Builders of model cars and small robots need a servo that turns a steering arm or a light joint to a commanded angle and holds it there. It is a digital RC servo of the standard size, so it must drop into existing frames and take existing horns. Their complaints about such servos are weak holding, slow response, looseness at the horn, and failures after a stall or a wet run. A stalled servo must protect itself. It will meet mud splashes and fine dust, but it needs no immersion rating.

The maker is a small gear and precision-parts firm. Its finest gear-cutting tools are module 0.3, and it cannot grind bores as small as 2 mm.

| Need | Target or limit |
|---|---|
| Volume | 30,000 a year |
| Works cost | $20 at most |
| Supply | 6.0 to 8.4 V, nominal 7.4 V |
| Stall torque at 7.4 V | 24 kg·cm (2.35 N·m) |
| Working load | 3.2 kg on a 25 mm horn, intermittent |
| No-load speed at 7.4 V | 600°/s |
| Travel | ±90° |
| Free play at the horn | 0.5° at most |
| Frame opening | 41 × 20.5 mm; behind its plate, a gap for the lead at the output end, 10 mm wide and 7 mm deep |
| Mounting | four 4.4 mm holes on 48 × 10 mm, slotted outward |
| Output | axis 10 mm from the body's lead-end wall, on the centre line; 25-tooth spline, 5.92 mm; M3 horn screw |
| Height, underside to shaft tip | 53 mm at most |
| Mass with lead | 80 g at most |
| Connection | 300 mm lead, three-way JR-type plug, 2.54 mm pitch |
| Environment | splashes and dust |

## Design

## What the horn asks for

The working load is 3.2 × 9.81 × 0.025 = 0.8 N·m. Stall is 2.35 N·m, or 94 N at the end of the horn. Holding a load turns all the electrical power into heat, so heat sets the duty and stall sets the strength.

The opening leaves a body of 40 × 20 mm. That width limits the larger gears.

## Speed fixes the ratio, and torque the winding

A 17 × 21 mm coreless motor fits upright. In its plain winding it runs at 22,500 rpm at 7.4 V and stalls at 15 mN·m and 4.8 A. 600°/s is 100 rpm, so the ratio may not pass 225.

Four spur stages give 48/10 × 47/11 × 34/10 × 32/10 = 223. I estimate that greased meshes pass 0.90 of the torque and the gears' bores 0.82. With lead and bridge in circuit the plain winding would get about 4.5 A: 15 × 4.5/4.8 × 223 × 0.74 = 2.3 N·m, and only 1.9 N·m at a friction of 0.17. A higher ratio would close the gap but miss the speed, so I keep the ratio and change the winding. Three quarters of the turns, in wire a third larger in section, give 30,000 rpm, 20 mN·m and 8.5 A. Lead and bridge leave 7.6 A of that: 20 × 7.6/8.5 × 223 × 0.74 = 2.95 N·m, and 2.4 N·m at a friction of 0.17, where the train passes 0.60.

The controller's current limit holds the horn to 2.35 N·m. It is set on each servo after a short run-in, with the horn on a torque gauge, and comes to between 6.1 and 7.5 A. A second of that warms the lead by about 3 °C, and the bridge's transistors are chosen for 10 A.

| Choice | Taken | Rejected | Why it loses |
|---|---|---|---|
| Motor | brushed coreless | brushless | needs a three-phase bridge and rotor sensing; the cost aim rules it out |
| Motor position | upright | lying | its shaft would cross the output axis and need bevels or a worm |
| Gearing | four stages | three | 6.1 per stage means 61 teeth on a 10-tooth pinion; at module 0.3 that wheel is 18.6 mm across, and the cover is 17.4 mm wide inside |
| Middle of the body | aluminium extrusion | moulded nylon; milled block | nylon holds the heat in; a block wastes metal and machine time |
| Angle sensing | potentiometer on the output | magnetic encoder | adds a magnet and a chip to the cost |
| Output support | two ball bearings | plain bushes | at friction 0.1, (180 + 230) N × 3 mm costs 0.12 N·m, more than the winding has to spare at a friction of 0.17 |

## Four stages folded onto two pins

The train runs back and forth between two fixed 1.98 mm pins, 8.7 mm apart, then crosses 10.5 mm to the output. The first and third gears share the centre pin but turn on it separately. The last stage's load therefore rubs at 430 rpm, not at the first gear's 6,250 rpm.

The second gear sits directly above the motor. Its pin stands on a tower of the deck, with the motor pinion underneath, and the second wheel is a hat that covers the tower. This keeps the shaft tip at 47.4 mm.

Teeth grow with load: module 0.3, 0.3, 0.4 and 0.5, with faces 1.0, 1.7, 2.4 and 4.3 mm wide. The last mesh carries 2.35 N·m / 8 mm = 294 N. That is 294 / (4.3 × 0.5) = 137 MPa, or about 400 MPa at the tooth root with a form factor near 3. Brass would yield, so from the first pinion on the gears are case-hardened steel. The motor pinion sees only 12 N and can be brass.

At stall the two meshes push the centre pin with 313 and 125 N. The lower bush reacts with 168 N, and 168 × 5.6 mm / 0.76 mm³ = 1,230 MPa. Only a fully hardened pin stands that. Bronze bushes spread its ends over 4 mm in the nylon.

## Output shaft, stops and sensor

Two 6 × 10 × 3 mm bearings stand 9.3 mm apart between centres. At stall, with mesh and horn forces in line, the lower one takes up to 280 N when they oppose each other, and the upper one up to 230 N when they agree. One ring of each is pressed into place. The gear slips into the other with 0.01 mm of play and floats 0.15 mm, so closing the cover does not load the balls endwise.

A lug on the output wheel meets two blocks in the cover at ±95°. The potentiometer under the deck enters the gear through an acetal coupling that grips its flats. A recess keeps thrust off its shaft.

## Getting heat out and keeping water out

Moving the working load takes 2.1 A, about 15 W; holding it still leaves about 2.1² × 0.87 Ω = 4 W of heat in the motor. The motor stands in a 17.1 mm bore of the aluminium case, which carries the heat outside.

Both case joints use the same 0.8 mm cord in a 0.62 mm rebate, a squeeze of 22%. The cords pass inside all six screws, so the screws need no seals. An O-ring seals the shaft, and a soft grommet grips each core of the lead.

## Board and wires

One board lies under the motor, whose tags are soldered into it. It carries the bridge, controller, current shunt and a thermistor. The controller cuts the current to 1 A after a second's stall and cuts back at 70 °C. Three wires with a slack loop run to the potentiometer and plug in while the board is still outside.

## Pieces and how they are made

| Piece | Material | Process, and what it asks of the shape |
|---|---|---|
| Middle case | aluminium 6063-T6 | extruded, sawn, milled; one section, the same seat at both ends |
| Gear cover, deck, bottom cover | PA6-GF30 | injection moulded; everything draws along the shaft axis |
| Output gear | 16MnCr5 | metal injection moulded for spline, lug and pocket; then hobbed, cased, ground |
| Second and third wheels, three pinions | 16MnCr5 | turned, hobbed, cased to 59 HRC |
| First wheel | 42CrMo4 | turned, hobbed, left at 30 HRC; 1 mm is too thin to quench |
| Motor pinion | brass C360 | turned, hobbed |
| Two pins | 100Cr6 | hardened through, ground |
| Three bushes | phosphor bronze | turned; one shape for all |
| Grommet; sensor coupling | TPE; acetal | injection moulded |
| Two case seals | NBR | moulded to the rebate's shape |
| Board; two pads | FR4; foam | etched and populated; die-cut |

Motor, potentiometer, bearings, screws, O-ring, sensor connector and lead are bought.

In the three compound gears the pinion's end is turned down to stub teeth, which key it in a broached hole in its wheel. These pinions' 2 mm bores cannot be ground, so they stay as reamed.

## Assembly and service

1. Press the brass pinion onto the motor, and each compound gear together. Fit the gear pin, motor and potentiometer to the deck.
2. Lower the deck into the case. From below, add the motor pad and the board with its lead and grommet, then solder the motor tags.
3. Slide the first gear and its pin sideways under the tower's cap. Add the second gear, lower bearing, output gear and third gear, greasing the pins and teeth.
4. Lay in the upper seal, fit the cover and drive the two top screws. Close the bottom and drive the four corner screws.
5. Run the servo in, put its horn on a torque gauge and set the current limit to 2.35 N·m.

With the corner screws out, the top screws still hold the gear cover, so the board can be reached without disturbing the gears. Changing the motor means unsoldering it and taking out the gears above its screws, then setting the current limit again.

## Check against the brief

| Target | Verdict |
|---|---|
| 30,000 a year | to be tested; moulds, extrusion and hobbing suit it |
| $20 works cost | not costed; served by the extrusion, brushed motor and potentiometer; bought parts, gears and the setting of each servo have to be priced before release |
| 6.0 to 8.4 V | to be tested |
| Stall 2.35 N·m at 7.4 V | not shown: 2.95 N·m at a friction of 0.1, which the current limit holds to 2.35 N·m, but only 2.4 N·m at 0.17, before the shaft seal's drag and the loss in a warm winding; friction has to be measured and the warm torque worked out, and the winding changed if it falls short |
| 3.2 kg on 25 mm | met for torque: 4.8 of the motor's 20 mN·m; heating to be tested |
| 600°/s | met by estimate: 30,000 / 223 rpm = 807°/s, before the drag of gears and shaft seal, which would have to reach 17.9 × (1 − 600/807) = 4.6 mN·m at the motor to use up that margin; to be tested |
| ±90° | met; stops at ±95° |
| Free play 0.5° | missed: the teeth give 0.4°, and about 0.9° is estimated with pin and bearing play; pins ground in size steps must be matched to the reamed bores, and gear pairs matched for backlash, which costs sorting; whether that reaches 0.5° has to be worked out |
| Frame opening | met for plates up to 2 mm thick, with the lead end tilted in first: body 40 × 20 mm; grommet 8.4 mm wide, 5.3 mm out; not shown for the lead, whose 1.2 mm cores have 1.7 mm of the gap left to turn in: the bend has to be tried, and the grommet shortened if it is too sharp |
| Mounting, output | met: four 4.4 mm holes on 48 × 10 mm, slotted outward; axis 10 mm from the lead-end wall, on the centre line; 25 teeth on 5.92 mm, M3 thread |
| Height 53 mm | met: 47.4 mm |
| Mass 80 g | 67 g estimated; to be weighed |
| Lead and plug | met for size and type: 300 mm, three-way JR plug at 2.54 mm; whether it bears the stall current is open |
| Splashes and dust | to be tested |
| Self-protection in a stall | to be tested; the current is cut to 1 A after a second |

These weak spots stay open:

- **Sustained load:** held for minutes, the working torque heats the motor until the controller cuts back. How long it holds has to be measured, and the buyer asked whether that is enough.
- **Plug:** it is rated for 3 A continuous, and a stall draws up to 7.5 A for a second. Whether it bears that is still open; if not, the buyer must be asked to allow a heavier plug.
- **Brushes:** at 30,000 rpm they rub a third faster than in the plain winding; their life is to be tested.
- **Stops:** a full stall puts about 400 N on 1.65 × 2.5 mm of nylon, 97 MPa, which is close to its strength. The controller stays 5° short of them, but warm or damp nylon is weaker: lug and blocks must meet on a larger area, and the room for it has to be worked out.
- **Output bearings:** a full stall puts up to 280 and 230 N on them, above the roughly 220 N static rating usual for this size. Repeated hard stalls may dent the races; to be tested. Bearings with a static rating above 280 N must replace them; the room they take in gear and cover has to be worked out. A 12 mm bearing would pass the stops on its way into the cover only if these gave up 1 mm of the 1.65 mm on which they meet the lug.

The model that follows still has the present bearings and stops, and unmatched pins and gears. Each holds up release: samples must show the torque, the speed and 0.5° of play, a plug that bears the stall current, and bearings and stops that outlast stalls.

design.py (build123d, millimetres) builds the pieces and their assembly, and ends with product, the parts list, where each made piece names the folder of its shop programs. Its other words: bodies: what moves as one, the first standing still; joins: how the copies of a body hold; joints: a tree, each at 0 in the pose drawn; flexible: thin and springy; couples: gears, screws, belts and cables; cables: drawn only; order: each copy with the way it comes from, and how far; show: about six seconds of the product at work; yearly: how many are made in a year; spec: the ratings, loads, sizes and flows of such a product; drives: what moves each axis; tools: tool points with their payload. Part 1 of 2:

FILE: design.py
"""Standard-size digital RC servo, 24 kg cm: coreless motor, four spur stages, potentiometer feedback."""

import functools
import math

from build123d import *


# Body
LENGTH, WIDTH, CORNER_R = 40, 20, 1.5
BASE_H, CASE_H = 2.2, 25.4
SEAM = BASE_H + CASE_H  # joint of case and gear cover: cover, deck and gears take their heights from it
DRAFT = 0.5
OUTPUT_X = 10
CENTRE_X = OUTPUT_X - 10.5  # centre shaft
MOTOR_X = CENTRE_X - 8.7  # motor and gear pin
CORNER_X, CORNER_Y, CORNER_SCREW_L = 17.6, 7.6, 32
TOP_X, TOP_Y, TOP_SCREW_L = 3.4, 8.3, 16
CORNERS = [(sx * CORNER_X, sy * CORNER_Y) for sx in (-1, 1) for sy in (-1, 1)]
TOP_SCREWS = [(TOP_X, -TOP_Y), (TOP_X, TOP_Y)]

# Middle case: an extruded section with the same seat at both ends
CASE_WALL, CRADLE_WALL, CRADLE_D, CRADLE_STOCK = 1.3, 1.25, 17.1, 0.15
SEAT_WALL, SEAT_DEPTH, SEAT_R, SEAT_PLAY = 1.2, 2.2, 1.1, 0.1
SIDE_BOSS_R, CORNER_SEAT_R, CORNER_HOLE_D = 1.8, 2.2, 2.2  # seats and seals pass inside all six screws
REBATE_W, REBATE_DEPTH, CASE_CORD = 0.8, 0.62, 0.8  # the seal is squeezed by 22%
TOP_THREAD, TOP_PITCH, TOP_THREAD_DEPTH, TOP_DRILL_DEPTH = 1.4, 0.3, 3.8, 4.6

# Gear cover
EAR_Z, EAR_T, EAR_SPAN = 2.7, 2.4, 54
MOUNT_X, MOUNT_Y, MOUNT_D, MOUNT_SLOT = 48, 10, 4.4, 2.6  # standard servo mount, 48 x 10
RIB_W, RIB_H, RIB_END = 1.5, 1, 24.6
SHOULDER_Z, CHEEK_Z, ROOF_Z, BOSS_Z = 10.9, 12.9, 14.2, 15.7
CHEEK_X = (-2.4, 1.8, 16.1, 17.4)
ROOF_X, ROOF_W, ROOF_R, COVE_R = (-18.7, -13.8, 16.5, 18.9), 18, 0.8, 0.6
BOSS_D, BOSS_CHAMFER, NOTCHES, NOTCH_R, NOTCH_AT = 13, 0.7, 6, 1, 6.7
LABEL_X, LABEL_L, LABEL_W, LABEL_DEPTH = -6.3, 12.6, 14.4, 0.2
COUNTERBORE_D, SHAFT_HOLE_D, EDGE_R = 3.7, 6.2, 0.2
COVER_WALL, CEILING_Z, INSIDE_R = 1.3, 12.8, 0.3
CORNER_BLOCK, PILOT_D, PILOT_DEPTH = 2.15, 1.65, 9.4  # the corner blocks hold the deck down
REGISTER_PRESS = 0.02  # a side: the cover's walls grip the deck's ridges, so the shafts' seats stay in line
STOP_ANGLE, STOP_T, STOP_Z, STOP_CORE_AT = 95, 3.1, 8.35, 8.2  # end stops, 5 degrees past the controller's range

# Bottom cover
FLANGE_Z, PAD_L, FLOOR_T = 1.4, 31, 1.1
RIDGE_T = 0.9  # locating ridges

# Gears: (module, teeth, profile shift), 223 : 1 in all; the hobs begin at module 0.3
MOTOR_PINION, WHEEL_1 = (0.3, 10, 0.5), (0.3, 48, -0.5)
PINION_1, WHEEL_2 = (0.3, 11, 0.5), (0.3, 47, -0.5)
PINION_2, WHEEL_3 = (0.4, 10, 0.45), (0.4, 34, -0.69)
PINION_3, WHEEL_4 = (0.5, 10, 0.45), (0.5, 32, -0.45)
PRESSURE_ANGLE, TIP_CUT = 20, 0.1  # the pinions' tips are shortened by a tenth of the module, which leaves them a land
BACKLASH = {0.3: 0.03, 0.4: 0.02, 0.5: 0.015}  # off each gear, by module: least where it counts most at the horn
STUB_D = {PINION_1: 3.7, PINION_2: 4.4, PINION_3: 5.5}  # each pinion's end is turned down to stub teeth that key it in its wheel
STUB_PILOT = {PINION_1: 3.1, PINION_2: 3.7, PINION_3: 4.6}
PRESS, STUB_PRESS, SHAFT_PRESS, BUSH_PRESS, PIN_PRESS, LEAD_IN = 0.03, 0.015, 0.015, 0.04, 0.02, 0.15  # interference on the diameter
BORE_D, SHAFT_D = 2, 1.98  # the three compound gears run greased on two fixed, ground pins

# Heights of the gear train above the seam
END_PLAY = 0.2  # of each gear between deck and cover; the gears' faces stand further apart than that
MOTOR_PINION_Z, MOTOR_PINION_L = -0.6, 2.4
CENTRE_SHAFT_L, SHAFT_SEAT_L = 14.8, 2
WHEEL_1_Z, WHEEL_1_T = 0.35, 1
WHEEL_2_Z, WHEEL_2_T, HAT_D, HAT_BORE, HAT_CEILING_Z, HAT_Z = 1.7, 1.7, 9.2, 7.4, 6.5, 8.1
PINION_3_Z, WHEEL_3_Z, WHEEL_3_T, PINION_TOP_Z = 3.75, 8.45, 2.4, 10.9
GEAR_PIN_Z, GEAR_PIN_L = 4.4, 8.6
BUSH_D, BUSH_L, BUSH_FLANGE_D, BUSH_FLANGE_T, COVER_BUSH_Z = 4, 1.8, 5, 0.3, PINION_TOP_Z + END_PLAY

# Output gear
SPLINE_TEETH, SPLINE_D, SPLINE_ROOT_D, SPLINE_LAND = 25, 5.92, 5.3, 0.14  # 25T servo horn spline
SPLINE_Z, TIP_Z, TIP_CHAMFER, SPLINE_TAPER = 15.5, 19.8, 0.75, 0.03
HORN_THREAD, HORN_THREAD_DEPTH, HORN_DRILL_DEPTH = 3, 6.5, 8  # M3 horn screw
WHEEL_4_T, HUB_D, SKIRT_D = 4.3, 6.8, 12
BEARING_BORE, BEARING_D, BEARING_W = 6, 10, 3  # MR106ZZ
BEARING_SLIP, OUTPUT_FLOAT = 0.01, 0.15  # one ring of each bearing is pressed, in deck or cover; the gear slips into the other
POCKET_D, JOURNAL_D = BEARING_D + BEARING_SLIP, BEARING_BORE - BEARING_SLIP
LOWER_BEARING_Z, UPPER_BEARING_Z, RELIEF_D, RELIEF = 1.9, 11.2, 8.8, 0.2
HUB_Z = UPPER_BEARING_Z - OUTPUT_FLOAT
COUPLING_L, COUPLING_W, COUPLING_R, COUPLING_Z = 5.4, 3.7, 0.9, 7.3  # drives the potentiometer
SLOT_L, SLOT_W, WAIST, COUPLING_LEAD = 3.6, 1.9, 0.15, 0.25
GRIP_PITCH, GRIP_R, GRIP = 1.6, 0.5, 0.1  # its waisted sides spring four ribs onto the shaft's flats
HUB_CORE_D, HUB_CORE_L = 1.6, 2.8
RECESS_W, RECESS_DEPTH = 2.2, 0.4  # over the potentiometer's shaft, which takes no thrust
LUG_R, LUG_W, LUG_Z = 7, 2.4, 10.85  # the lug that meets the end stops
SHAFT_CORD, SHAFT_GLAND_D, SHAFT_GLAND_Z = 0.7, 7.15, 15.1

# Deck, motor and potentiometer
TOWER_D, TOWER_Z, CAP_Z, PINION_ROOM_D = 6.8, 6.4, 3.6, 4.4
WINDOW_X, CAP_R = 0.9, 2.6  # the tower opens toward the first wheel; there its cap stays inside the motor's pilot
DECK_RIDGE_H, POT_BOSS_H, POT_PILOT_D = 1.6, 1.6, 1.3
MOTOR_D, MOTOR_L, MOTOR_NOSE_D, MOTOR_NOSE_L = 17, 21, 5.5, 1
MOTOR_SHAFT_D, MOTOR_KNURL_D, PILOT_PLAY = 1.5, 1.56, 0.02
MOTOR_SCREW_Y, TAG_Y, TAG_L = 5.5, 5, 2.6
POT_L, POT_W, POT_H, POT_EAR_T, POT_SCREW_Y = 11, 9, 5, 1.2, 6.3
POT_NOSE_D, POT_NOSE_L, POT_SHAFT_D, POT_FLATS, POT_LUG_PITCH, POT_LUG_L = 5, 1, 3, 1.8, 2.5, 2
MOTOR_SCREW_L, POT_SCREW_L = 4, 5

# Board, grommet and lead
BOARD_Z, BOARD_T, BOARD_L, BOARD_W = 2.6, 1, 34.8, 15.2
WIRE_D, STRANDS_D, SENSOR_WIRE_D, LEAD_Z = 1.2, 0.7, 0.7, 4.3
WIRE_PITCH, WIRE_BORE = 1.5, 1  # each bore of the grommet grips and seals its core
LEAD_PADS = [(16.2, k * WIRE_PITCH) for k in (-1, 0, 1)]  # ground, supply, signal
LAND_L = 2.4  # each core lies straight on a land, which a plated hole anchors
SOCKET_X, SOCKET_Y, SOCKET_PITCH, SOCKET_OFFSET = 11.05, -6, 1.25, 0.45  # Molex PicoBlade, three ways
SOCKET, SOCKET_MOUTH, SOCKET_KEY, SENSOR_PLUG_H = (5.5, 3.2, 4.2), (4.7, 2.4, 3.2), (5.1, 0.8), 1.5
SENSOR_PADS = [(SOCKET_X + k * SOCKET_PITCH, SOCKET_Y) for k in (-1, 0, 1)]  # ground, wiper, 5 V
SLACK_Y = 4.5  # the sensor's wires loop across the bay, so that they are plugged in with the board outside
MOTOR_PADS = [(MOTOR_X, -TAG_Y), (MOTOR_X, TAG_Y)]
LEAD_HOLE, SENSOR_HOLE, TAG_HOLE = 0.9, 0.5, 1.2
BOARD_PAD_X, BOARD_PAD, MOTOR_PAD_X, MOTOR_PAD, PAD_R = 3.5, (4, 9, 2), -7.5, (15, 6, 1.2), 0.5
GROMMET_FLANGE, GROMMET_ROOT, GROMMET_TIP = (8.4, 4), (6.6, 2.9), (5.4, 2.4)
GROMMET_FLANGE_T, GROMMET_L = 1.3, 5.3
NECK_W, NECK_H, KEEPER_T, NECK_SQUEEZE = 6, 3.4, 0.9, 0.1  # the neck is drawn free, a tenth over its notch
NOTCH_H = LEAD_Z + NECK_H / 2 - BASE_H
KEEPER_SLOT_W = 2  # a slot in the case's solid corners takes the keeper
KEEPER_SLOT_X = LENGTH / 2 - SEAT_WALL - KEEPER_SLOT_W / 2
PLUG_L, PLUG_W, PLUG_H, PLUG_PITCH, PLUG_AT = 14, 7.9, 2.6, 2.54, (4, 16, 0)  # JR servo plug

UP = (Align.CENTER, Align.CENTER, Align.MIN)
DOWN = (Align.CENTER, Align.CENTER, Align.MAX)


def level(z):
    return Plane.XY.offset(z)


def polar(r, degrees):
    return r * math.cos(math.radians(degrees)), r * math.sin(math.radians(degrees))


def tip_d(gear):
    module, teeth, shift = gear
    return module * (teeth + 2 + 2 * shift - (2 * TIP_CUT if shift > 0 else 0))


def root_d(gear):
    module, teeth, shift = gear
    return module * (teeth - 2.5 + 2 * shift)


def toothed(gear):
    """Involute teeth with round roots; the first tooth points along +x."""
    module, teeth, shift = gear
    involute = lambda a: math.tan(a) - a
    alpha = math.radians(PRESSURE_ANGLE)
    base, root, tip = module * teeth / 2 * math.cos(alpha), root_d(gear) / 2, tip_d(gear) / 2
    on_pitch = (math.pi / 2 + 2 * shift * math.tan(alpha) - BACKLASH[module] / module) / teeth + involute(alpha)
    half = lambda r: math.degrees(on_pitch - involute(math.acos(min(base / r, 1))))
    foot = root + module / 4
    radii, pitch = [foot + (tip - foot) * k / 4 for k in range(5)], 360 / teeth
    with BuildLine(mode=Mode.PRIVATE) as tooth:
        Spline([polar(r, -half(r)) for r in radii])
        ThreePointArc(polar(tip, -half(tip)), (tip, 0), polar(tip, half(tip)))
        Spline([polar(r, half(r)) for r in radii])
        ThreePointArc(polar(foot, half(foot)), polar(root, pitch / 2), polar(foot, pitch - half(foot)))
    with BuildSketch(mode=Mode.PRIVATE) as outline:
        make_face([edge.rotate(Axis.Z, k * pitch) for k in range(teeth) for edge in tooth.edges()])
    return outline.sketch


def stub_hole(pinion):
    """The broached hole in a wheel, tight on the tips of its pinion's stub teeth."""
    with BuildSketch(mode=Mode.PRIVATE) as hole:
        add(toothed(pinion))
        Circle((STUB_D[pinion] - STUB_PRESS) / 2, mode=Mode.INTERSECT)
        Circle(STUB_PILOT[pinion] / 2)
    return hole.sketch


def profile(points):
    """A closed outline of (x, z) points, to revolve about z or to extrude across."""
    with BuildSketch(Plane.XZ, mode=Mode.PRIVATE) as section:
        with BuildLine():
            Polyline(points, close=True)
        make_face()
    return section.sketch


def seat(grow=0.0):
    """Outline of the case's seats, grown outward: it passes inside the corner screws and the top screws."""
    with BuildSketch(mode=Mode.PRIVATE) as outline:
        Rectangle(LENGTH - 2 * SEAT_WALL, WIDTH - 2 * SEAT_WALL)
        add(corner_notches(CORNER_SEAT_R), mode=Mode.SUBTRACT)
        with Locations(TOP_SCREWS):
            Circle(SIDE_BOSS_R, mode=Mode.SUBTRACT)
        fillet(outline.vertices().filter_by(lambda v: abs(v.X) > LENGTH / 2 - SEAT_WALL - 0.01 or abs(v.Y) > WIDTH / 2 - SEAT_WALL - 0.01), SEAT_R)
        if grow:
            offset(amount=grow, kind=Kind.INTERSECTION)
    return outline.sketch


def cut_corners(wall, block):
    """The inside of a wall, with each corner cut off at 45 degrees so far from its screw."""
    with BuildSketch(mode=Mode.PRIVATE) as inside:
        Rectangle(LENGTH - 2 * wall, WIDTH - 2 * wall)
        chamfer(inside.vertices(), (LENGTH + WIDTH) / 2 - 2 * wall - CORNER_X - CORNER_Y + block * math.sqrt(2))
    return inside.sketch


def corner_notches(radius):
    """Open corners round the four long screws."""
    with BuildSketch(mode=Mode.PRIVATE) as notches:
        with GridLocations(2 * (CORNER_X + 4 - radius), 2 * (CORNER_Y + 4 - radius), 2, 2):
            RectangleRounded(8, 8, radius)
    return notches.sketch


def case_section():
    """The extruded section: motor cradle, four solid corners and two bosses for the top screws."""
    inside_x, ledge = LENGTH / 2 - CASE_WALL, CASE_WALL - SEAT_WALL
    with BuildSketch(mode=Mode.PRIVATE) as bay:
        add(cut_corners(CASE_WALL, CORNER_SEAT_R + ledge))
        with Locations((MOTOR_X, 0)):
            Rectangle(LENGTH, WIDTH, align=(Align.MAX, Align.CENTER), mode=Mode.SUBTRACT)
            Circle(CRADLE_D / 2 + CRADLE_WALL, mode=Mode.SUBTRACT)
        with Locations(TOP_SCREWS):
            Circle(SIDE_BOSS_R + ledge, mode=Mode.SUBTRACT)
        fillet(bay.vertices(), 0.6)
    with BuildSketch(mode=Mode.PRIVATE) as cradle:
        with Locations((-inside_x, 0)):
            Rectangle(4, 10, align=(Align.MIN, Align.CENTER))
        with Locations((MOTOR_X, 0)):
            Circle(CRADLE_D / 2 - CRADLE_STOCK)
        fillet(cradle.vertices(), 0.6)
    with BuildSketch(mode=Mode.PRIVATE) as section:
        RectangleRounded(LENGTH, WIDTH, CORNER_R)
        add([bay.sketch, cradle.sketch], mode=Mode.SUBTRACT)
    return section.sketch


def make_middle_case():
    with BuildPart() as case:
        extrude(case_section(), CASE_H)
        for z, way in ((0, 1), (CASE_H, -1)):
            for grow, depth in ((0, SEAT_DEPTH), (REBATE_W, REBATE_DEPTH)):
                with BuildSketch(level(z)):
                    add(seat(grow))
                extrude(amount=way * depth, mode=Mode.SUBTRACT)
        with Locations((MOTOR_X, 0, CASE_H)):
            Hole(CRADLE_D / 2)
        with Locations([(x, y, CASE_H) for x, y in CORNERS]):
            Hole(CORNER_HOLE_D / 2)
        with Locations((LENGTH / 2, 0, 0)):  # notch for the grommet
            Box(4, NECK_W, NOTCH_H, align=UP, mode=Mode.SUBTRACT)
        with BuildSketch():  # slot for the grommet's keeper
            with Locations((KEEPER_SLOT_X, 0)):
                SlotCenterToCenter(GROMMET_FLANGE[0], KEEPER_SLOT_W, rotation=90)
        extrude(amount=NOTCH_H, mode=Mode.SUBTRACT)
        with Locations([(x, y, CASE_H) for x, y in TOP_SCREWS]):
            Cylinder(TOP_THREAD / 2, TOP_THREAD_DEPTH, align=DOWN, mode=Mode.SUBTRACT)
            Cylinder((TOP_THREAD - TOP_PITCH) / 2, TOP_DRILL_DEPTH, align=DOWN, mode=Mode.SUBTRACT)
    return case.part


@functools.cache
def cover_skin():
    """The gear cover's outside, as one solid."""
    with BuildPart(mode=Mode.PRIVATE) as roof:
        with BuildSketch(level(SHOULDER_Z - 1)):
            Rectangle(LENGTH, ROOF_W)
        extrude(amount=ROOF_Z - SHOULDER_Z + 1, taper=2 * DRAFT)
        a, b, c, d = ROOF_X
        run = 1 / (ROOF_Z - SHOULDER_Z)  # both slopes run on into the body
        extrude(profile([(a - (b - a) * run / 2, SHOULDER_Z - 0.5), (d + (d - c) * run / 2, SHOULDER_Z - 0.5), (c, ROOF_Z), (b, ROOF_Z)]), WIDTH, both=True, mode=Mode.INTERSECT)
        fillet(roof.edges().filter_by(lambda e: e.bounding_box().size.Z > 2), ROOF_R)
        fillet(roof.edges().group_by(Axis.Z)[-1], 2 * EDGE_R)
    with BuildPart(mode=Mode.PRIVATE) as skin:
        with BuildSketch(level(EAR_Z)):
            RectangleRounded(LENGTH, WIDTH, CORNER_R)
        extrude(amount=CHEEK_Z - EAR_Z, taper=DRAFT)
        a, b, c, d = CHEEK_X
        extrude(profile([(-LENGTH, SHOULDER_Z), (a, SHOULDER_Z), (b, CHEEK_Z), (c, CHEEK_Z), (d, SHOULDER_Z), (LENGTH, SHOULDER_Z), (LENGTH, BOSS_Z), (-LENGTH, BOSS_Z)]), WIDTH, both=True, mode=Mode.SUBTRACT)
        fillet(skin.edges().filter_by(Axis.Y).filter_by(lambda e: e.center().Z > SHOULDER_Z - 0.1 and a - 1 < e.center().X < d + 1), ROOF_R)
        fillet(skin.edges().filter_by(lambda e: e.bounding_box().min.Z > SHOULDER_Z - 0.1 and e.bounding_box().size.Y < WIDTH - 1), EDGE_R)
        walls = skin.part
        add(roof.part)
        fillet(new_edges(walls, roof.part, combined=skin.part), COVE_R)
        add(cover_ears())
        with BuildSketch():
            RectangleRounded(LENGTH, WIDTH, CORNER_R)
        extrude(amount=EAR_Z)
        with Locations((OUTPUT_X, 0, 0)):
            add(cover_boss())
        with BuildSketch(level(ROOF_Z)):
            with Locations((LABEL_X, 0)):
                RectangleRounded(LABEL_L, LABEL_W, 0.6)
        extrude(amount=-LABEL_DEPTH, mode=Mode.SUBTRACT)
        with Locations(TOP_SCREWS):
            add(counterbore(), mode=Mode.SUBTRACT)
    return skin.part


def counterbore():
    """The recess for a top screw's head, with a rounded mouth."""
    r, lip, top = COUNTERBORE_D / 2, 1.5 * EDGE_R, ROOF_Z + 0.02
    with BuildPart(mode=Mode.PRIVATE) as recess:
        with BuildSketch(Plane.XZ):
            with BuildLine():
                Polyline((r + lip, top), (0, top), (0, CHEEK_Z), (r, CHEEK_Z), (r, top - lip))
                RadiusArc((r, top - lip), (r + lip, top), lip)
            make_face()
        revolve(axis=Axis.Z)
    return recess.part


def cover_ears():
    with BuildPart(mode=Mode.PRIVATE) as ears:
        with BuildSketch(level(EAR_Z)):
            RectangleRounded(EAR_SPAN, WIDTH, CORNER_R)
        extrude(amount=EAR_T, taper=DRAFT)
        with BuildSketch(level(EAR_Z)):
            with GridLocations(MOUNT_X, MOUNT_Y, 2, 2):
                Circle(MOUNT_D / 2)
            with GridLocations(EAR_SPAN, MOUNT_Y, 2, 2):
                Rectangle(EAR_SPAN - MOUNT_X, MOUNT_SLOT)
        extrude(amount=EAR_T, mode=Mode.SUBTRACT)
        fillet(ears.edges().group_by(Axis.Z)[-1], EDGE_R)
        with BuildSketch(level(EAR_Z + EAR_T)):
            SlotOverall(2 * RIB_END, RIB_W)
        extrude(amount=RIB_H, taper=2)
        fillet(ears.edges().group_by(Axis.Z)[-1], 1.5 * EDGE_R)
        fillet(ears.edges().filter_by(lambda e: abs(e.center().Z - EAR_Z - EAR_T) < 0.01 and abs(e.center().Y) < RIB_W and abs(e.center().X) < RIB_END + 0.1), 1.5 * EDGE_R)
        with BuildPart() as cove:  # blends the ears into the end walls
            with BuildSketch(level(EAR_Z + EAR_T)):
                Rectangle(EAR_SPAN, 2 * WIDTH)
            extrude(amount=-1)
            with BuildSketch(level(EAR_Z + EAR_T)):
                RectangleRounded(LENGTH - 0.1, WIDTH - 0.1, CORNER_R)
            extrude(amount=1)
            fillet(cove.edges().filter_by(lambda e: abs(e.center().Z - EAR_Z - EAR_T) < 0.01 and abs(e.center().X) < LENGTH / 2 and abs(e.center().Y) < WIDTH / 2), 2.5 * EDGE_R)
            with BuildSketch():
                RectangleRounded(LENGTH + 1, WIDTH + 1, CORNER_R + 0.55)
                Rectangle(EAR_SPAN, WIDTH - 0.14, mode=Mode.INTERSECT)
            extrude(amount=BOSS_Z, mode=Mode.INTERSECT)
    return ears.part


def cover_boss():
    r = BOSS_D / 2
    with BuildPart(mode=Mode.PRIVATE) as boss:
        revolve(profile([(0, ROOF_Z - 1), (r, ROOF_Z - 1), (r, BOSS_Z - BOSS_CHAMFER), (r - BOSS_CHAMFER, BOSS_Z), (0, BOSS_Z)]), Axis.Z)
        with BuildSketch(level(ROOF_Z - 1)):
            with PolarLocations(NOTCH_AT, NOTCHES):
                Circle(NOTCH_R)
        extrude(amount=3, mode=Mode.SUBTRACT)
    return boss.part


@functools.cache
def cover_room():
    """All that the core forms inside the gear cover."""
    inner_z, taper = SHOULDER_Z - COVER_WALL, math.tan(math.radians(DRAFT))
    with BuildPart(mode=Mode.PRIVATE) as under_roof:
        with BuildSketch():
            Rectangle(LENGTH, WIDTH)
        extrude(amount=inner_z)
        a, b, c, d = ROOF_X
        with BuildPart():
            with BuildSketch(level(inner_z)):
                Rectangle(LENGTH, ROOF_W - 2 * COVER_WALL)
            extrude(amount=CEILING_Z - inner_z, taper=2 * DRAFT)
            extrude(profile([(a + 0.4, inner_z), (d - 0.7, inner_z), (c - 0.6, CEILING_Z), (b + 0.3, CEILING_Z)]), WIDTH, both=True, mode=Mode.INTERSECT)
            fillet(edges().filter_by(lambda e: e.center().Z > inner_z + 0.1), 2 * INSIDE_R)
    with BuildPart(mode=Mode.PRIVATE) as room:
        with BuildSketch() as plan:
            add(cut_corners(SEAT_WALL + SEAT_PLAY + REGISTER_PRESS, CORNER_BLOCK))
            with Locations(TOP_SCREWS):
                Circle(SIDE_BOSS_R, mode=Mode.SUBTRACT)
            fillet(plan.vertices(), 0.6)
        extrude(amount=CEILING_Z)
        draft(room.faces().filter_by(Axis.Z, reverse=True), Plane.XY, DRAFT)
        add(under_roof.part, mode=Mode.INTERSECT)
        with Locations((CENTRE_X, 0, 0)):  # the top screws' bosses are relieved for the first wheel
            Cylinder(tip_d(WHEEL_1) / 2 + 0.2, LOWER_BEARING_Z, align=UP)
        # bosses for the bearing and the bushes, the rib that ties them, pads under the top screws
        with BuildSketch(level(UPPER_BEARING_Z)):
            with Locations((OUTPUT_X, 0)):
                Circle(BEARING_D / 2 + 1.2)
            with Locations(TOP_SCREWS):
                Circle(COUNTERBORE_D / 2 + 1)
        extrude(amount=2, mode=Mode.SUBTRACT)
        with BuildSketch(level(COVER_BUSH_Z + BUSH_FLANGE_T)):
            with Locations((CENTRE_X, 0), (MOTOR_X, 0)):
                Circle(BUSH_D / 2 + 1.1)
            with Locations((MOTOR_X, 0)):
                Rectangle(OUTPUT_X - MOTOR_X, 1.2, align=(Align.MIN, Align.CENTER))
        extrude(amount=2, mode=Mode.SUBTRACT)
        # two blocks, tied to roof and wall, that the output gear's lug meets face to face
        stops = [Location((OUTPUT_X, 0, 0), side * STOP_ANGLE) * Location((0, side * (LUG_W + STOP_T) / 2, 0)) for side in (1, -1)]
        with BuildSketch(level(CEILING_Z)):
            with Locations(stops), Locations((BEARING_D / 2 + 0.05, 0)):
                Rectangle(4.2, STOP_T, align=(Align.MIN, Align.CENTER))
        extrude(amount=STOP_Z - CEILING_Z, taper=DRAFT, mode=Mode.SUBTRACT)
        with BuildSketch(level(STOP_Z)):  # cored behind the side wall
            with Locations(stops), Locations((STOP_CORE_AT, 0)):
                SlotOverall(STOP_T - 1.8, 1, rotation=90)
        extrude(amount=CHEEK_Z - COVER_WALL - STOP_Z, taper=DRAFT)
        with Locations((OUTPUT_X, 0, 0)):
            add(bearing_pocket())
        with Locations([(x, 0, COVER_BUSH_Z + BUSH_FLANGE_T) for x in (CENTRE_X, MOTOR_X)]):
            Cylinder((BUSH_D - BUSH_PRESS) / 2, BUSH_L, align=UP)
        with Locations(CORNERS):
            Cone(PILOT_D / 2, PILOT_D / 2 - taper * PILOT_DEPTH, PILOT_DEPTH, align=UP)
        with Locations(TOP_SCREWS):
            Cone(0.75 + taper * CHEEK_Z, 0.75, CHEEK_Z, align=UP)
    return room.part


def bearing_pocket():
    r, top = (BEARING_D - PRESS) / 2, UPPER_BEARING_Z + BEARING_W
    with BuildPart(mode=Mode.PRIVATE) as pocket:
        revolve(profile([(0, UPPER_BEARING_Z), (r + LEAD_IN, UPPER_BEARING_Z), (r, UPPER_BEARING_Z + 2 * LEAD_IN), (r, top), (RELIEF_D / 2, top), (RELIEF_D / 2, top + RELIEF), (SHAFT_GLAND_D / 2, top + RELIEF),
                         (SHAFT_GLAND_D / 2, SHAFT_GLAND_Z), (SHAFT_HOLE_D / 2, SHAFT_GLAND_Z), (SHAFT_HOLE_D / 2, BOSS_Z), (0, BOSS_Z)]), Axis.Z)
    return pocket.part


def make_gear_cover():
    with BuildPart() as cover:
        add(cover_skin())
        add(cover_room(), mode=Mode.SUBTRACT)
    return cover.part


def deck_underside():
    """What is cored from below: whole pilots for motor and potentiometer, and through the motor's pilot the room under the tower's cap."""
    post_h = SEAT_DEPTH + LOWER_BEARING_Z + BEARING_W - 0.1
    with BuildPart(mode=Mode.PRIVATE) as cores:
        with BuildSketch(level(-SEAT_DEPTH)):
            with Locations((MOTOR_X, 0)):
                Circle(MOTOR_NOSE_D / 2 - 0.02)
                with Locations((WINDOW_X - 0.3, 0)):
                    Rectangle(TOWER_D, 2 * TOWER_D, align=(Align.MAX, Align.CENTER), mode=Mode.SUBTRACT)
                Circle(PINION_ROOM_D / 2)
        extrude(amount=SEAT_DEPTH + CAP_Z, taper=2 * DRAFT)
        with Locations((MOTOR_X, 0, -SEAT_DEPTH)):
            Cylinder((MOTOR_NOSE_D + PILOT_PLAY) / 2, MOTOR_NOSE_L + 0.2, align=UP)
        with Locations((OUTPUT_X, 0, -SEAT_DEPTH)):
            Cylinder((POT_NOSE_D + PILOT_PLAY) / 2, POT_NOSE_L + 0.2, align=UP)
            Cone(POT_SHAFT_D / 2 + 0.3, POT_SHAFT_D / 2 + 0.18, post_h, align=UP)
    return cores.part


def make_gear_deck():
    taper, ridge_y = math.tan(math.radians(2 * DRAFT)), WIDTH / 2 - SEAT_WALL - SEAT_PLAY - RIDGE_T / 2
    with BuildPart() as deck:
        extrude(seat(-SEAT_PLAY), -SEAT_DEPTH)
        with BuildSketch():  # six ridges, tight in the cover, with its draft and a lead-in
            with GridLocations(LENGTH - WIDTH + 2 * ridge_y, 0, 2, 1):
                SlotOverall(6, RIDGE_T, rotation=90)
            with Locations([(x, y) for x in (MOTOR_X, OUTPUT_X) for y in (-ridge_y, ridge_y)]):
                SlotOverall(6, RIDGE_T)
        extrude(amount=DECK_RIDGE_H, taper=DRAFT)
        chamfer(deck.edges().group_by(Axis.Z)[-1], 0.25)
        with Locations((MOTOR_X, 0, 0)):  # tower for the gear pin
            Cone(TOWER_D / 2, TOWER_D / 2 - taper * TOWER_Z, TOWER_Z, align=UP)
        fillet(deck.edges(Select.LAST).group_by(Axis.Z)[0], INSIDE_R)
        with BuildSketch():
            with Locations((MOTOR_X + WINDOW_X, 0)):
                Rectangle(TOWER_D / 2, TOWER_D + 1.5, align=(Align.MIN, Align.CENTER))
            with Locations((MOTOR_X, 0)):
                Circle(CAP_R, mode=Mode.SUBTRACT)
        extrude(amount=TOWER_Z, taper=-2 * DRAFT, mode=Mode.SUBTRACT)
        with Locations((MOTOR_X, 0, GEAR_PIN_Z)):
            Cylinder((SHAFT_D - PIN_PRESS) / 2, TOWER_Z, align=UP, mode=Mode.SUBTRACT)
        with BuildPart(mode=Mode.PRIVATE) as post:  # carries the lower bearing; its flat clears the first wheel
            r, top = (BEARING_BORE + PRESS) / 2, LOWER_BEARING_Z + BEARING_W - 0.1
            revolve(profile([(0, 0), (HUB_D / 2 + 0.4, 0), (HUB_D / 2 + 0.1, LOWER_BEARING_Z), (r, LOWER_BEARING_Z), (r, top - 2 * LEAD_IN), (r - LEAD_IN, top), (0, top)]), Axis.Z)
            with Locations((-r + 0.2, 0, 0)):
                Box(2, 10, top, align=(Align.MAX, Align.CENTER, Align.MIN), mode=Mode.SUBTRACT)
        with Locations((OUTPUT_X, 0, 0)):
            add(post.part)
        fillet(deck.edges(Select.LAST).group_by(Axis.Z)[0], INSIDE_R)
        with Locations((OUTPUT_X, -POT_SCREW_Y, 0), (OUTPUT_X, POT_SCREW_Y, 0)):
            Cone(1.8, 1.7, POT_BOSS_H, align=UP)
            Cylinder(POT_PILOT_D / 2, 10, mode=Mode.SUBTRACT)
        add(deck_underside(), mode=Mode.SUBTRACT)
        with Locations((MOTOR_X, -MOTOR_SCREW_Y, 0), (MOTOR_X, MOTOR_SCREW_Y, 0)):
            Hole(0.9, SEAT_DEPTH)
        with Locations((CENTRE_X, 0, 0)):
            Hole((BUSH_D - BUSH_PRESS) / 2, SEAT_DEPTH)
    return deck.part


def make_bottom_cover():
    with BuildPart() as cover:
        with BuildSketch(level(FLANGE_Z)):
            RectangleRounded(LENGTH, WIDTH, CORNER_R)
        extrude(amount=BASE_H - FLANGE_Z)
        fillet(cover.edges().group_by(Axis.Z)[0], EDGE_R)
        with BuildSketch():
            Rectangle(LENGTH, WIDTH)
            add(corner_notches(CORNER_X - PAD_L / 2), mode=Mode.SUBTRACT)
        extrude(amount=BASE_H)
        fillet(cover.edges().group_by(Axis.Z)[0], EDGE_R)
        with BuildSketch(level(BASE_H)):  # a ridge that enters the case and holds the seal all round
            add(seat(-SEAT_PLAY))
        extrude(amount=SEAT_DEPTH - SEAT_PLAY)
        chamfer(cover.edges().group_by(Axis.Z)[-1], 0.3)
        with BuildSketch(level(FLOOR_T)) as hollow:
            inset = SEAT_PLAY + RIDGE_T
            Rectangle(LENGTH - 2 * (SEAT_WALL + inset), WIDTH - 2 * (SEAT_WALL + inset))
            for places, radius in ((CORNERS, CORNER_SEAT_R), (TOP_SCREWS, SIDE_BOSS_R)):
                with Locations(places):
                    Circle(radius + inset, mode=Mode.SUBTRACT)
            fillet(hollow.vertices(), 0.4)
        extrude(amount=BASE_H + SEAT_DEPTH, mode=Mode.SUBTRACT)
        fillet(cover.edges().filter_by_position(Axis.Z, FLOOR_T - 0.01, FLOOR_T + 0.01), INSIDE_R)
        with Locations((MOTOR_X, 0, BASE_H + SEAT_DEPTH)):  # the ridge stays clear of the motor's end
            Cylinder(CRADLE_D / 2 + 0.6, 0.4, align=DOWN, mode=Mode.SUBTRACT)
        with Locations((LENGTH / 2, 0, LEAD_Z - NECK_H / 2)):  # gap for the grommet
            Box(6, GROMMET_FLANGE[0] + 0.2, 3, align=UP, mode=Mode.SUBTRACT)
        with Locations([(x, y, BASE_H) for x, y in CORNERS]):  # each head clamps its corner flat onto the case's metal
            Hole(CORNER_HOLE_D / 2)
    return cover.part


def lead_way():
    """The grommet's three bores."""
    with BuildPart(mode=Mode.PRIVATE) as way:
        with BuildSketch(Plane.YZ.offset(-CASE_WALL - KEEPER_T)):
            with GridLocations(WIRE_PITCH, 0, 3, 1):
                Circle(WIRE_BORE / 2)
        extrude(amount=KEEPER_T + CASE_WALL + GROMMET_L)
    return way.part


def make_grommet():
    with BuildPart() as grommet:
        with BuildSketch(Plane.YZ):
            RectangleRounded(*GROMMET_FLANGE, 0.4)
        extrude(amount=GROMMET_FLANGE_T)
        for x, size in ((GROMMET_FLANGE_T, GROMMET_ROOT), (GROMMET_L, GROMMET_TIP)):
            with BuildSketch(Plane.YZ.offset(x)):
                RectangleRounded(*size, 0.5)
        loft()
        with BuildSketch(Plane.YZ):  # neck and keeper
            Rectangle(NECK_W * (1 + NECK_SQUEEZE), NECK_H * (1 + NECK_SQUEEZE))
        extrude(amount=-CASE_WALL)
        with BuildSketch(Plane.YZ.offset(-CASE_WALL)):
            RectangleRounded(GROMMET_FLANGE[0], NECK_H, 0.4)
        extrude(amount=-KEEPER_T)
        add(lead_way(), mode=Mode.SUBTRACT)
    return grommet.part


def on_output(height):
    """A height above the seam, as measured on the output gear from its skirt."""
    return height - LOWER_BEARING_Z


def spline_grooves():
    """The gaps between the spline's straight-sided teeth, with a little draft."""
    pitch, half = 360 / SPLINE_TEETH, math.degrees(SPLINE_LAND / SPLINE_D)
    with BuildPart(mode=Mode.PRIVATE) as grooves:
        for z, less in ((SPLINE_Z, 0), (TIP_Z, SPLINE_TAPER)):
            tip, root = SPLINE_D / 2 - less, SPLINE_ROOT_D / 2 - less
            tooth = [(tip, -half), (tip, half), (root, pitch / 2 - half), (root, pitch / 2 + half)]
            with BuildSketch(level(on_output(z))):
                Polygon([polar(r, k * pitch + angle - 90) for k in range(SPLINE_TEETH) for r, angle in tooth], align=None)
        core = loft(ruled=True, mode=Mode.PRIVATE)
        with Locations((0, 0, on_output(SPLINE_Z))):
            Cylinder(SPLINE_D, TIP_Z - SPLINE_Z, align=UP)
        add(core, mode=Mode.SUBTRACT)
    return grooves.part


def output_cores():
    """The pocket for the sensor coupling, the recess for the shaft's end, and the core that thins the hub above it."""
    with BuildPart(mode=Mode.PRIVATE) as cores:
        with BuildSketch(level(on_output(COUPLING_Z))):
            RectangleRounded(COUPLING_L - PRESS, COUPLING_W - PRESS, COUPLING_R)
        extrude(amount=BEARING_W - on_output(COUPLING_Z))
        with BuildSketch(level(on_output(COUPLING_Z))):
            RectangleRounded(SLOT_L, RECESS_W, 0.3)
        extrude(amount=RECESS_DEPTH, taper=DRAFT)
        with Locations((0, 0, on_output(COUPLING_Z))):
            Cone(HUB_CORE_D / 2, HUB_CORE_D / 2 - 0.05, HUB_CORE_L, align=UP)
    return cores.part


def stop_lug():
    """A rib that stands on the wheel, from the hub to just inside the roots of the teeth."""
    with BuildPart(mode=Mode.PRIVATE) as lug:
        with BuildSketch(level(on_output(PINION_3_Z + WHEEL_4_T))) as plan:
            Rectangle(2 * LUG_R, LUG_W, align=(Align.MIN, Align.CENTER))
            Circle(LUG_R, mode=Mode.INTERSECT)
            fillet(plan.vertices(), 0.2)
        extrude(amount=LUG_Z - PINION_3_Z - WHEEL_4_T, taper=DRAFT)
    return lug.part


def make_output_gear():
    z, pocket, journal, tips = on_output, POCKET_D / 2, JOURNAL_D / 2, SPLINE_D / 2 + 0.01
    low, high = z(PINION_3_Z), z(PINION_3_Z + WHEEL_4_T)
    with BuildPart() as gear:
        revolve(profile([(0, BEARING_W + RELIEF), (RELIEF_D / 2, BEARING_W + RELIEF), (RELIEF_D / 2, BEARING_W), (pocket, BEARING_W), (pocket, LEAD_IN), (pocket + LEAD_IN, 0),
                         (SKIRT_D / 2, 0), (SKIRT_D / 2, high), (HUB_D / 2, high), (HUB_D / 2, z(HUB_Z)), (journal, z(HUB_Z)), (journal, z(SPLINE_Z) - 0.2), (tips, z(SPLINE_Z)),
                         (tips, z(TIP_Z) - TIP_CHAMFER), (tips - TIP_CHAMFER, z(TIP_Z)), (0, z(TIP_Z))]), Axis.Z)
        with BuildSketch(level(low)):
            add(toothed(WHEEL_4))
            Circle(SKIRT_D / 2 - 0.5, mode=Mode.SUBTRACT)
        extrude(amount=WHEEL_4_T)
        add(stop_lug())
        add([spline_grooves(), output_cores()], mode=Mode.SUBTRACT)
        with Locations((0, 0, z(TIP_Z))):
            CounterSinkHole(HORN_THREAD / 2, HORN_THREAD / 2 + 0.1, HORN_THREAD_DEPTH, 90)
            Hole(HORN_THREAD / 2 - 0.25, HORN_DRILL_DEPTH)
    return gear.part


def make_sensor_coupling():  # it takes up the moulded pocket's scatter, and the shaft floats along its slot
    height = on_output(COUPLING_Z) - BEARING_W - RELIEF
    with BuildPart() as coupling:
        with BuildSketch():
            RectangleRounded(COUPLING_L, COUPLING_W, COUPLING_R)
        extrude(amount=height)
        chamfer(coupling.edges().group_by(Axis.Z)[-1], COUPLING_LEAD)
        with BuildSketch():
            RectangleRounded(SLOT_L, SLOT_W, 0.3)
            with GridLocations(GRIP_PITCH, POT_FLATS - GRIP + 2 * GRIP_R, 2, 2):
                Circle(GRIP_R, mode=Mode.SUBTRACT)
            with GridLocations(0, COUPLING_W, 1, 2):
                SlotOverall(SLOT_L - 0.4, 2 * WAIST)
        extrude(amount=height, mode=Mode.SUBTRACT)
        chamfer(coupling.faces().sort_by(Axis.Z)[0].inner_wires()[0].edges(), COUPLING_LEAD)
    return coupling.part


def make_motor_pinion():
    with BuildPart() as pinion:
        extrude(toothed(MOTOR_PINION), MOTOR_PINION_L)
        Hole(MOTOR_SHAFT_D / 2)
    return pinion.part


def stubbed(gear, stub_l, length):
    """A pinion's teeth, turned down to stubs at the lower end."""
    with BuildPart(mode=Mode.PRIVATE) as teeth:
        extrude(toothed(gear), length)
        with BuildSketch():
            Circle(tip_d(gear))
            Circle(STUB_D[gear] / 2, mode=Mode.SUBTRACT)
        extrude(amount=stub_l, mode=Mode.SUBTRACT)
    return teeth.part


def make_centre_shaft():  # it stands still: its seat is pressed into the deck's bush
    seat_r, r = (BORE_D + SHAFT_PRESS) / 2, SHAFT_D / 2
    with BuildPart() as shaft:
        revolve(profile([(0, 0), (seat_r - LEAD_IN, 0), (seat_r, LEAD_IN), (seat_r, SHAFT_SEAT_L - LEAD_IN), (r, SHAFT_SEAT_L),
                         (r, CENTRE_SHAFT_L - LEAD_IN), (r - LEAD_IN, CENTRE_SHAFT_L), (0, CENTRE_SHAFT_L)]), Axis.Z)
    return shaft.part


def hollow_pinion(gear, stub_l, length):  # its bore is too small to grind and stays as reamed
    """A pinion that runs on a fixed 2 mm pin."""
    with BuildPart() as pinion:
        add(stubbed(gear, stub_l, length))
        Hole(BORE_D / 2)
        chamfer(pinion.edges().filter_by(GeomType.CIRCLE).filter_by(lambda e: abs(e.radius - BORE_D / 2) < 0.001), 0.1)
    return pinion.part


def make_first_pinion():
    return hollow_pinion(PINION_1, WHEEL_1_Z + WHEEL_1_T - BUSH_FLANGE_T, PINION_3_Z - BUSH_FLANGE_T)


def make_second_pinion():
    return hollow_pinion(PINION_2, HAT_Z - TOWER_Z, PINION_TOP_Z - TOWER_Z)


def make_third_pinion():
    return hollow_pinion(PINION_3, PINION_TOP_Z - WHEEL_3_Z, PINION_TOP_Z - PINION_3_Z)


def flat_wheel(gear, pinion, thickness):
    with BuildPart() as wheel:
        extrude(toothed(gear), thickness)
        extrude(stub_hole(pinion), thickness, mode=Mode.SUBTRACT)
    return wheel.part


def make_first_wheel():
    return flat_wheel(WHEEL_1, PINION_1, WHEEL_1_T)


def make_third_wheel():
    return flat_wheel(WHEEL_3, PINION_3, WHEEL_3_T)


def make_second_wheel():  # its hat covers the deck's tower
    with BuildPart() as wheel:
        Cylinder(HAT_D / 2, HAT_Z - WHEEL_2_Z, align=UP)
        chamfer(wheel.edges().group_by(Axis.Z)[-1], 0.3)
        extrude(toothed(WHEEL_2), WHEEL_2_T)
        Cylinder(HAT_BORE / 2, HAT_CEILING_Z - WHEEL_2_Z, align=UP, mode=Mode.SUBTRACT)
        extrude(stub_hole(PINION_2), HAT_Z - WHEEL_2_Z, mode=Mode.SUBTRACT)
    return wheel.part


def make_gear_pin():
    with BuildPart() as pin:
        Cylinder(SHAFT_D / 2, GEAR_PIN_L, align=UP)
        chamfer(pin.edges().filter_by(GeomType.CIRCLE), LEAD_IN)
    return pin.part


def make_bush():  # flange upward; its seat is knurled
    with BuildPart() as bush:
        Cylinder(BUSH_D / 2, BUSH_L, align=DOWN)
        chamfer(bush.edges().group_by(Axis.Z)[0], LEAD_IN)
        Cylinder(BUSH_FLANGE_D / 2, BUSH_FLANGE_T, align=UP)
        with Locations((0, 0, BUSH_FLANGE_T)):
            CounterSinkHole(BORE_D / 2, BORE_D / 2 + 0.1, None, 90)
    return bush.part


def make_case_seal():  # a round cord moulded to the shape of its rebate; it hugs the deck's edge or the bottom cover's ridge
    with BuildPart() as seal:
        path = seat(CASE_CORD / 2 - SEAT_PLAY).face().outer_wire()
        with BuildSketch(Plane(path @ 0, z_dir=path % 0)):
            Circle(CASE_CORD / 2)
        sweep(path=path)
    return seal.part


def board_outline():
    with BuildSketch(mode=Mode.PRIVATE) as outline:
        Rectangle(BOARD_L, BOARD_W)
        with Locations(TOP_SCREWS):
            Circle(SIDE_BOSS_R + RIDGE_T + 0.3, mode=Mode.SUBTRACT)
        add(corner_notches(CORNER_SEAT_R + RIDGE_T + 0.3), mode=Mode.SUBTRACT)
        fillet(outline.vertices().filter_by(lambda v: abs(v.Y) > BOARD_W / 2 - 0.01 and abs(v.X) < 10), 0.8)
    return outline.sketch


def make_control_board():
    with BuildPart() as board:
        extrude(board_outline(), BOARD_T)
        for places, d in ((LEAD_PADS, LEAD_HOLE), (SENSOR_PADS, SENSOR_HOLE), (MOTOR_PADS, TAG_HOLE)):
            with Locations(places):
                Hole(d / 2)
    return board.part


def foam_pad(length, width, thickness):
    with BuildPart() as pad:
        with BuildSketch():
            RectangleRounded(length, width, PAD_R)
        extrude(amount=thickness)
    return pad.part


def make_board_pad():  # under the board, drawn free; it is squeezed by a quarter
    return foam_pad(*BOARD_PAD)


def make_motor_pad():  # backs the board and insulates it from the motor, drawn free; it is squeezed by a third
    return foam_pad(*MOTOR_PAD)


# Bought parts
def make_motor_can():  # front face on z = 0
    with BuildPart() as can:
        Cylinder(MOTOR_D / 2, MOTOR_L, align=DOWN)
        fillet(can.edges().filter_by(GeomType.CIRCLE), 0.5)
        Cylinder(MOTOR_NOSE_D / 2, MOTOR_NOSE_L, align=UP)
        with Locations((0, -MOTOR_SCREW_Y, 0), (0, MOTOR_SCREW_Y, 0)):
            Hole(0.8, 2.6)
        with Locations((0, -TAG_Y, -MOTOR_L), (0, TAG_Y, -MOTOR_L)):
            Box(1, 0.4, TAG_L, align=DOWN)
        with Locations((0, 0, MOTOR_NOSE_L)):
            Hole(MOTOR_SHAFT_D / 2 + 0.02, MOTOR_L - 1)
    return can.part


def make_motor_shaft():  # its end is knurled for the pinion
    with BuildPart() as shaft:
        with Locations((0, 0, SEAT_DEPTH + MOTOR_PINION_Z + MOTOR_PINION_L)):
            Cylinder(MOTOR_SHAFT_D / 2, SEAT_DEPTH + MOTOR_PINION_Z + MOTOR_PINION_L + MOTOR_L - 2.05, align=DOWN)
            Cylinder(MOTOR_KNURL_D / 2, MOTOR_PINION_L, align=DOWN)
        chamfer(shaft.edges().group_by(Axis.Z)[-1], 0.1)
    return shaft.part


def make_potentiometer_body():  # mounting face on z = 0
    with BuildPart() as body:
        with BuildSketch():
            RectangleRounded(POT_L, POT_W, 1.5)
        extrude(amount=-POT_H)
        with BuildSketch():
            SlotCenterToCenter(2 * POT_SCREW_Y, 3.8, rotation=90)
            with Locations((0, -POT_SCREW_Y), (0, POT_SCREW_Y)):
                Circle(0.9, mode=Mode.SUBTRACT)
        extrude(amount=-POT_EAR_T)
        Cylinder(POT_NOSE_D / 2, POT_NOSE_L, align=UP)
        with Locations([(k * POT_LUG_PITCH, -POT_W / 2 + 1, -POT_H) for k in (-1, 0, 1)]):
            Box(1, 0.3, POT_LUG_L, align=DOWN)
        with Locations((0, 0, POT_NOSE_L)):
            Hole(POT_SHAFT_D / 2 + 0.02, POT_H)
    return body.part


def make_potentiometer_shaft():
    flats = SEAT_DEPTH + LOWER_BEARING_Z + BEARING_W
    with BuildPart() as shaft:
        with Locations((0, 0, POT_NOSE_L - POT_H + 0.05)):
            Cylinder(POT_SHAFT_D / 2, SEAT_DEPTH + COUPLING_Z - 0.1 + POT_H - POT_NOSE_L - 0.05, align=UP)
        with Locations((0, -POT_FLATS / 2 - 1, flats), (0, POT_FLATS / 2 + 1, flats)):
            Box(4, 2, 4, align=UP, mode=Mode.SUBTRACT)
        chamfer(shaft.edges().group_by(Axis.Z)[-1], LEAD_IN)
    return shaft.part

def socket_mouth():
    """The outline that socket and plug share, with a rib at each end."""
    with BuildSketch(mode=Mode.PRIVATE) as mouth:
        with Locations((0, SOCKET_OFFSET)):
            Rectangle(*SOCKET_MOUTH[:2])
        Rectangle(*SOCKET_KEY, align=(Align.CENTER, Align.MIN))
    return mouth.sketch


def make_sensor_socket():  # the middle pin at the origin, on the board's top face
    with BuildPart() as socket:
        with Locations((0, SOCKET_OFFSET, 0)):
            Box(*SOCKET, align=UP)
        with BuildSketch(level(SOCKET[2])):
            add(socket_mouth())
        extrude(amount=-SOCKET_MOUTH[2], mode=Mode.SUBTRACT)
        with GridLocations(SOCKET_PITCH, 0, 3, 1):
            Box(0.32, 0.32, 2.3, align=DOWN)
    return socket.part


def make_sensor_plug():  # its shoulder on z = 0
    with BuildPart() as plug:
        with BuildSketch():  # a little tight in its socket, which locks it by friction
            add(socket_mouth())
            offset(amount=PRESS / 2, kind=Kind.INTERSECTION)
        extrude(amount=0.5 - SOCKET_MOUTH[2])
        with Locations((0, SOCKET_OFFSET, 0)):
            Box(*SOCKET[:2], SENSOR_PLUG_H, align=UP)
        with Locations((0, 0, SENSOR_PLUG_H)), GridLocations(SOCKET_PITCH, 0, 3, 1):
            Box(0.9, 1, 1, align=DOWN, mode=Mode.SUBTRACT)
    return plug.part


def make_bearing_inner_ring():
    with BuildPart() as ring:
        Cylinder(3.55, BEARING_W, align=UP)
        Hole(BEARING_BORE / 2)
        chamfer(ring.edges().filter_by(GeomType.CIRCLE).filter_by(lambda e: e.radius < 3.5), 0.1)
    return ring.part


def make_bearing_outer_ring():  # with its shields
    with BuildPart() as ring:
        r, s = BEARING_D / 2, 4.45
        revolve(profile([(s, 0), (r - 0.1, 0), (r, 0.1), (r, BEARING_W - 0.1), (r - 0.1, BEARING_W), (s, BEARING_W), (s, BEARING_W - 0.2), (3.6, BEARING_W - 0.2), (3.6, 0.2), (s, 0.2)]), Axis.Z)
    return ring.part


def pan_screw(d, length, head_d, head_h):
    with BuildPart() as screw:
        Cylinder(head_d / 2, head_h, align=UP)
        fillet(screw.edges().group_by(Axis.Z)[-1], 0.7 * head_h)
        Cylinder(d / 2, length, align=DOWN)
        chamfer(screw.edges().group_by(Axis.Z)[0], 0.12 * d)
        with BuildSketch(level(head_h)):
            Rectangle(d, d / 4)
            Rectangle(d / 4, d)
        extrude(amount=-0.6 * head_h, mode=Mode.SUBTRACT)
    return screw.part


def make_corner_screw():
    return pan_screw(2, CORNER_SCREW_L, 3.5, 1.3)


def make_motor_screw():
    return pan_screw(1.6, MOTOR_SCREW_L, 3.2, 1.3)


def make_potentiometer_screw():
    return pan_screw(1.6, POT_SCREW_L, 3.2, 1.3)


def make_top_screw():
    with BuildPart() as screw:
        Cylinder(1.3, 1.1, align=UP)
        fillet(screw.edges().group_by(Axis.Z)[-1], 0.2)
        Cylinder(TOP_THREAD / 2, TOP_SCREW_L, align=DOWN)
        chamfer(screw.edges().group_by(Axis.Z)[0], 0.15)
        with BuildSketch(level(1.1)):
            RegularPolygon(0.75, 6, major_radius=False)
        extrude(amount=-0.7, mode=Mode.SUBTRACT)
    return screw.part


def o_ring(bore, cord):
    with BuildPart() as ring:
        Torus((bore + cord) / 2, cord / 2)
    return ring.part


def make_plug():  # wire end on x = 0; the two bevels key it
    with BuildPart() as plug:
        Box(PLUG_L, PLUG_W, PLUG_H, align=(Align.MAX, Align.CENTER, Align.MIN))
        chamfer(plug.edges().filter_by(Axis.X).group_by(Axis.Z)[-1], 0.6)
        for y in (-PLUG_PITCH, 0, PLUG_PITCH):
            with Locations((-PLUG_L, y, PLUG_H / 2)):
                Box(12, 1, 1, mode=Mode.SUBTRACT)
            with Locations((0, y, PLUG_H / 2)):
                Box(2, 1.6, 1.6, mode=Mode.SUBTRACT)
            with Locations((-PLUG_L / 2 + 1.5, y, PLUG_H)):
                Box(2.5, 1.2, 0.8, mode=Mode.SUBTRACT)
    return plug.part


def in_mesh(pinion, wheel, wheel_angle, toward):
    """The angle at which a pinion's teeth fall into the gaps of the wheel that lies in direction toward."""
    return (toward + (180 - wheel[1] * (wheel_angle - toward - 180)) / pinion[1]) % (360 / pinion[1])


TURN_3 = in_mesh(PINION_3, WHEEL_4, 0, 0)
TURN_2 = in_mesh(PINION_2, WHEEL_3, TURN_3, 0)
TURN_1 = in_mesh(PINION_1, WHEEL_2, TURN_2, 180)
TURN_MOTOR = in_mesh(MOTOR_PINION, WHEEL_1, TURN_1, 0)


def at(x, y, z, turn=0, flip=False):
    """A place whose height counts from the seam."""
    return Location((x, y, SEAM + z)) * Rot(Z=turn) * Rot(X=180 if flip else 0)


if __name__ == "__main__":
    bush, case_seal, inner_ring, outer_ring = make_bush(), make_case_seal(), make_bearing_inner_ring(), make_bearing_outer_ring()
    corner_screw, top_screw = make_corner_screw(), make_top_screw()
    motor_screw, potentiometer_screw = make_motor_screw(), make_potentiometer_screw()
    assembly = Compound(children=[
        Location((0, 0, BASE_H)) * make_middle_case(),  # Middle case-1
        at(0, 0, 0) * make_gear_cover(),  # Gear cover-1
        at(0, 0, 0) * make_gear_deck(),  # Gear deck-1
        Location((0, 0, 0)) * make_bottom_cover(),  # Bottom cover-1
        Location((LENGTH / 2, 0, LEAD_Z)) * make_grommet(),  # Grommet-1
        at(OUTPUT_X, 0, LOWER_BEARING_Z) * make_output_gear(),  # Output gear-1
        at(OUTPUT_X, 0, LOWER_BEARING_Z + BEARING_W + RELIEF) * make_sensor_coupling(),  # Sensor coupling-1
        at(CENTRE_X, 0, PINION_TOP_Z, TURN_3, flip=True) * make_third_pinion(),  # Third pinion-1
        at(CENTRE_X, 0, WHEEL_3_Z, TURN_3) * make_third_wheel(),  # Third wheel-1
        at(MOTOR_X, 0, TOWER_Z, TURN_2) * make_second_pinion(),  # Second pinion-1
        at(MOTOR_X, 0, WHEEL_2_Z, TURN_2) * make_second_wheel(),  # Second wheel-1
        at(CENTRE_X, 0, -BUSH_L) * make_centre_shaft(),  # Centre shaft-1
        at(CENTRE_X, 0, BUSH_FLANGE_T, TURN_1) * make_first_pinion(),  # First pinion-1
        at(CENTRE_X, 0, WHEEL_1_Z, TURN_1) * make_first_wheel(),  # First wheel-1
        at(MOTOR_X, 0, MOTOR_PINION_Z, TURN_MOTOR) * make_motor_pinion(),  # Motor pinion-1
        at(MOTOR_X, 0, GEAR_PIN_Z) * make_gear_pin(),  # Gear pin-1
        at(CENTRE_X, 0, 0) * bush,  # Bush-1
        *[at(x, 0, COVER_BUSH_Z + BUSH_FLANGE_T, flip=True) * bush for x in (CENTRE_X, MOTOR_X)],  # Bush
        *[at(OUTPUT_X, 0, z) * inner_ring for z in (LOWER_BEARING_Z, UPPER_BEARING_Z)],  # Bearing inner ring
        *[at(OUTPUT_X, 0, z) * outer_ring for z in (LOWER_BEARING_Z, UPPER_BEARING_Z)],  # Bearing outer ring
        at(MOTOR_X, 0, -SEAT_DEPTH) * make_motor_can(),  # Motor can-1
        at(MOTOR_X, 0, -SEAT_DEPTH) * make_motor_shaft(),  # Motor shaft-1
        *[at(MOTOR_X, y, 0) * motor_screw for y in (-MOTOR_SCREW_Y, MOTOR_SCREW_Y)],  # Motor screw
        at(OUTPUT_X, 0, -SEAT_DEPTH) * make_potentiometer_body(),  # Potentiometer body-1
        at(OUTPUT_X, 0, -SEAT_DEPTH) * make_potentiometer_shaft(),  # Potentiometer shaft-1
        *[at(OUTPUT_X, y, -SEAT_DEPTH - POT_EAR_T, flip=True) * potentiometer_screw for y in (-POT_SCREW_Y, POT_SCREW_Y)],  # Potentiometer screw
        Location((0, 0, BOARD_Z)) * make_control_board(),  # Control board-1
        Location((SOCKET_X, SOCKET_Y, BOARD_Z + BOARD_T)) * make_sensor_socket(),  # Sensor socket-1
        Location((SOCKET_X, SOCKET_Y, BOARD_Z + BOARD_T + SOCKET[2])) * make_sensor_plug(),  # Sensor plug-1
        Location((BOARD_PAD_X, 0, FLOOR_T)) * make_board_pad(),  # Board pad-1
        at(MOTOR_PAD_X, 0, -SEAT_DEPTH - MOTOR_L, flip=True) * make_motor_pad(),  # Motor pad-1
        *[Location((0, 0, z)) * case_seal for z in (BASE_H + REBATE_DEPTH / 2, SEAM - REBATE_DEPTH / 2)],  # Case seal
        at(OUTPUT_X, 0, SHAFT_GLAND_Z - SHAFT_CORD / 2) * o_ring(BEARING_BORE, SHAFT_CORD),  # Shaft seal-1
        *[Location((x, y, FLANGE_Z), (180, 0, 0)) * corner_screw for x, y in CORNERS],  # Corner screw
        *[at(x, y, CHEEK_Z) * top_screw for x, y in TOP_SCREWS],  # Top screw
        Location(PLUG_AT) * make_plug(),  # Plug-1
    ])


def lead_wire(k, colour):  # its 300 of length are drawn shortened
    """One core of the lead: from its land straight through the grommet, then round behind the body to the plug."""
    (x, y), side, (px, py, _) = LEAD_PADS[k], k - 1, PLUG_AT
    out, bend, low = LENGTH / 2 + GROMMET_L + 0.3, 5.5, PLUG_H / 2
    far = out + bend - side * WIRE_PITCH
    return {"d": WIRE_D, "finish": colour, "through": [
        ["case", [x - LAND_L / 2, y, BOARD_Z + BOARD_T + STRANDS_D / 2], [1, 0, 0]], ["case", [LENGTH / 2 - CASE_WALL - KEEPER_T, side * WIRE_PITCH, LEAD_Z], [1, 0, 0]], ["case", [out, side * WIRE_PITCH, LEAD_Z], [1, 0, 0]],
        ["case", [far, bend, LEAD_Z], [0, 1, 0]], ["case", [far, py - bend, LEAD_Z], [0, 1, 0]], ["case", [out, py - side * WIRE_PITCH, LEAD_Z], [-1, 0, 0]],
        ["case", [px + 8, py - side * WIRE_PITCH, low], [-1, 0, 0]], ["case", [px - 0.9, py - side * PLUG_PITCH, low], [-1, 0, 0]]]}
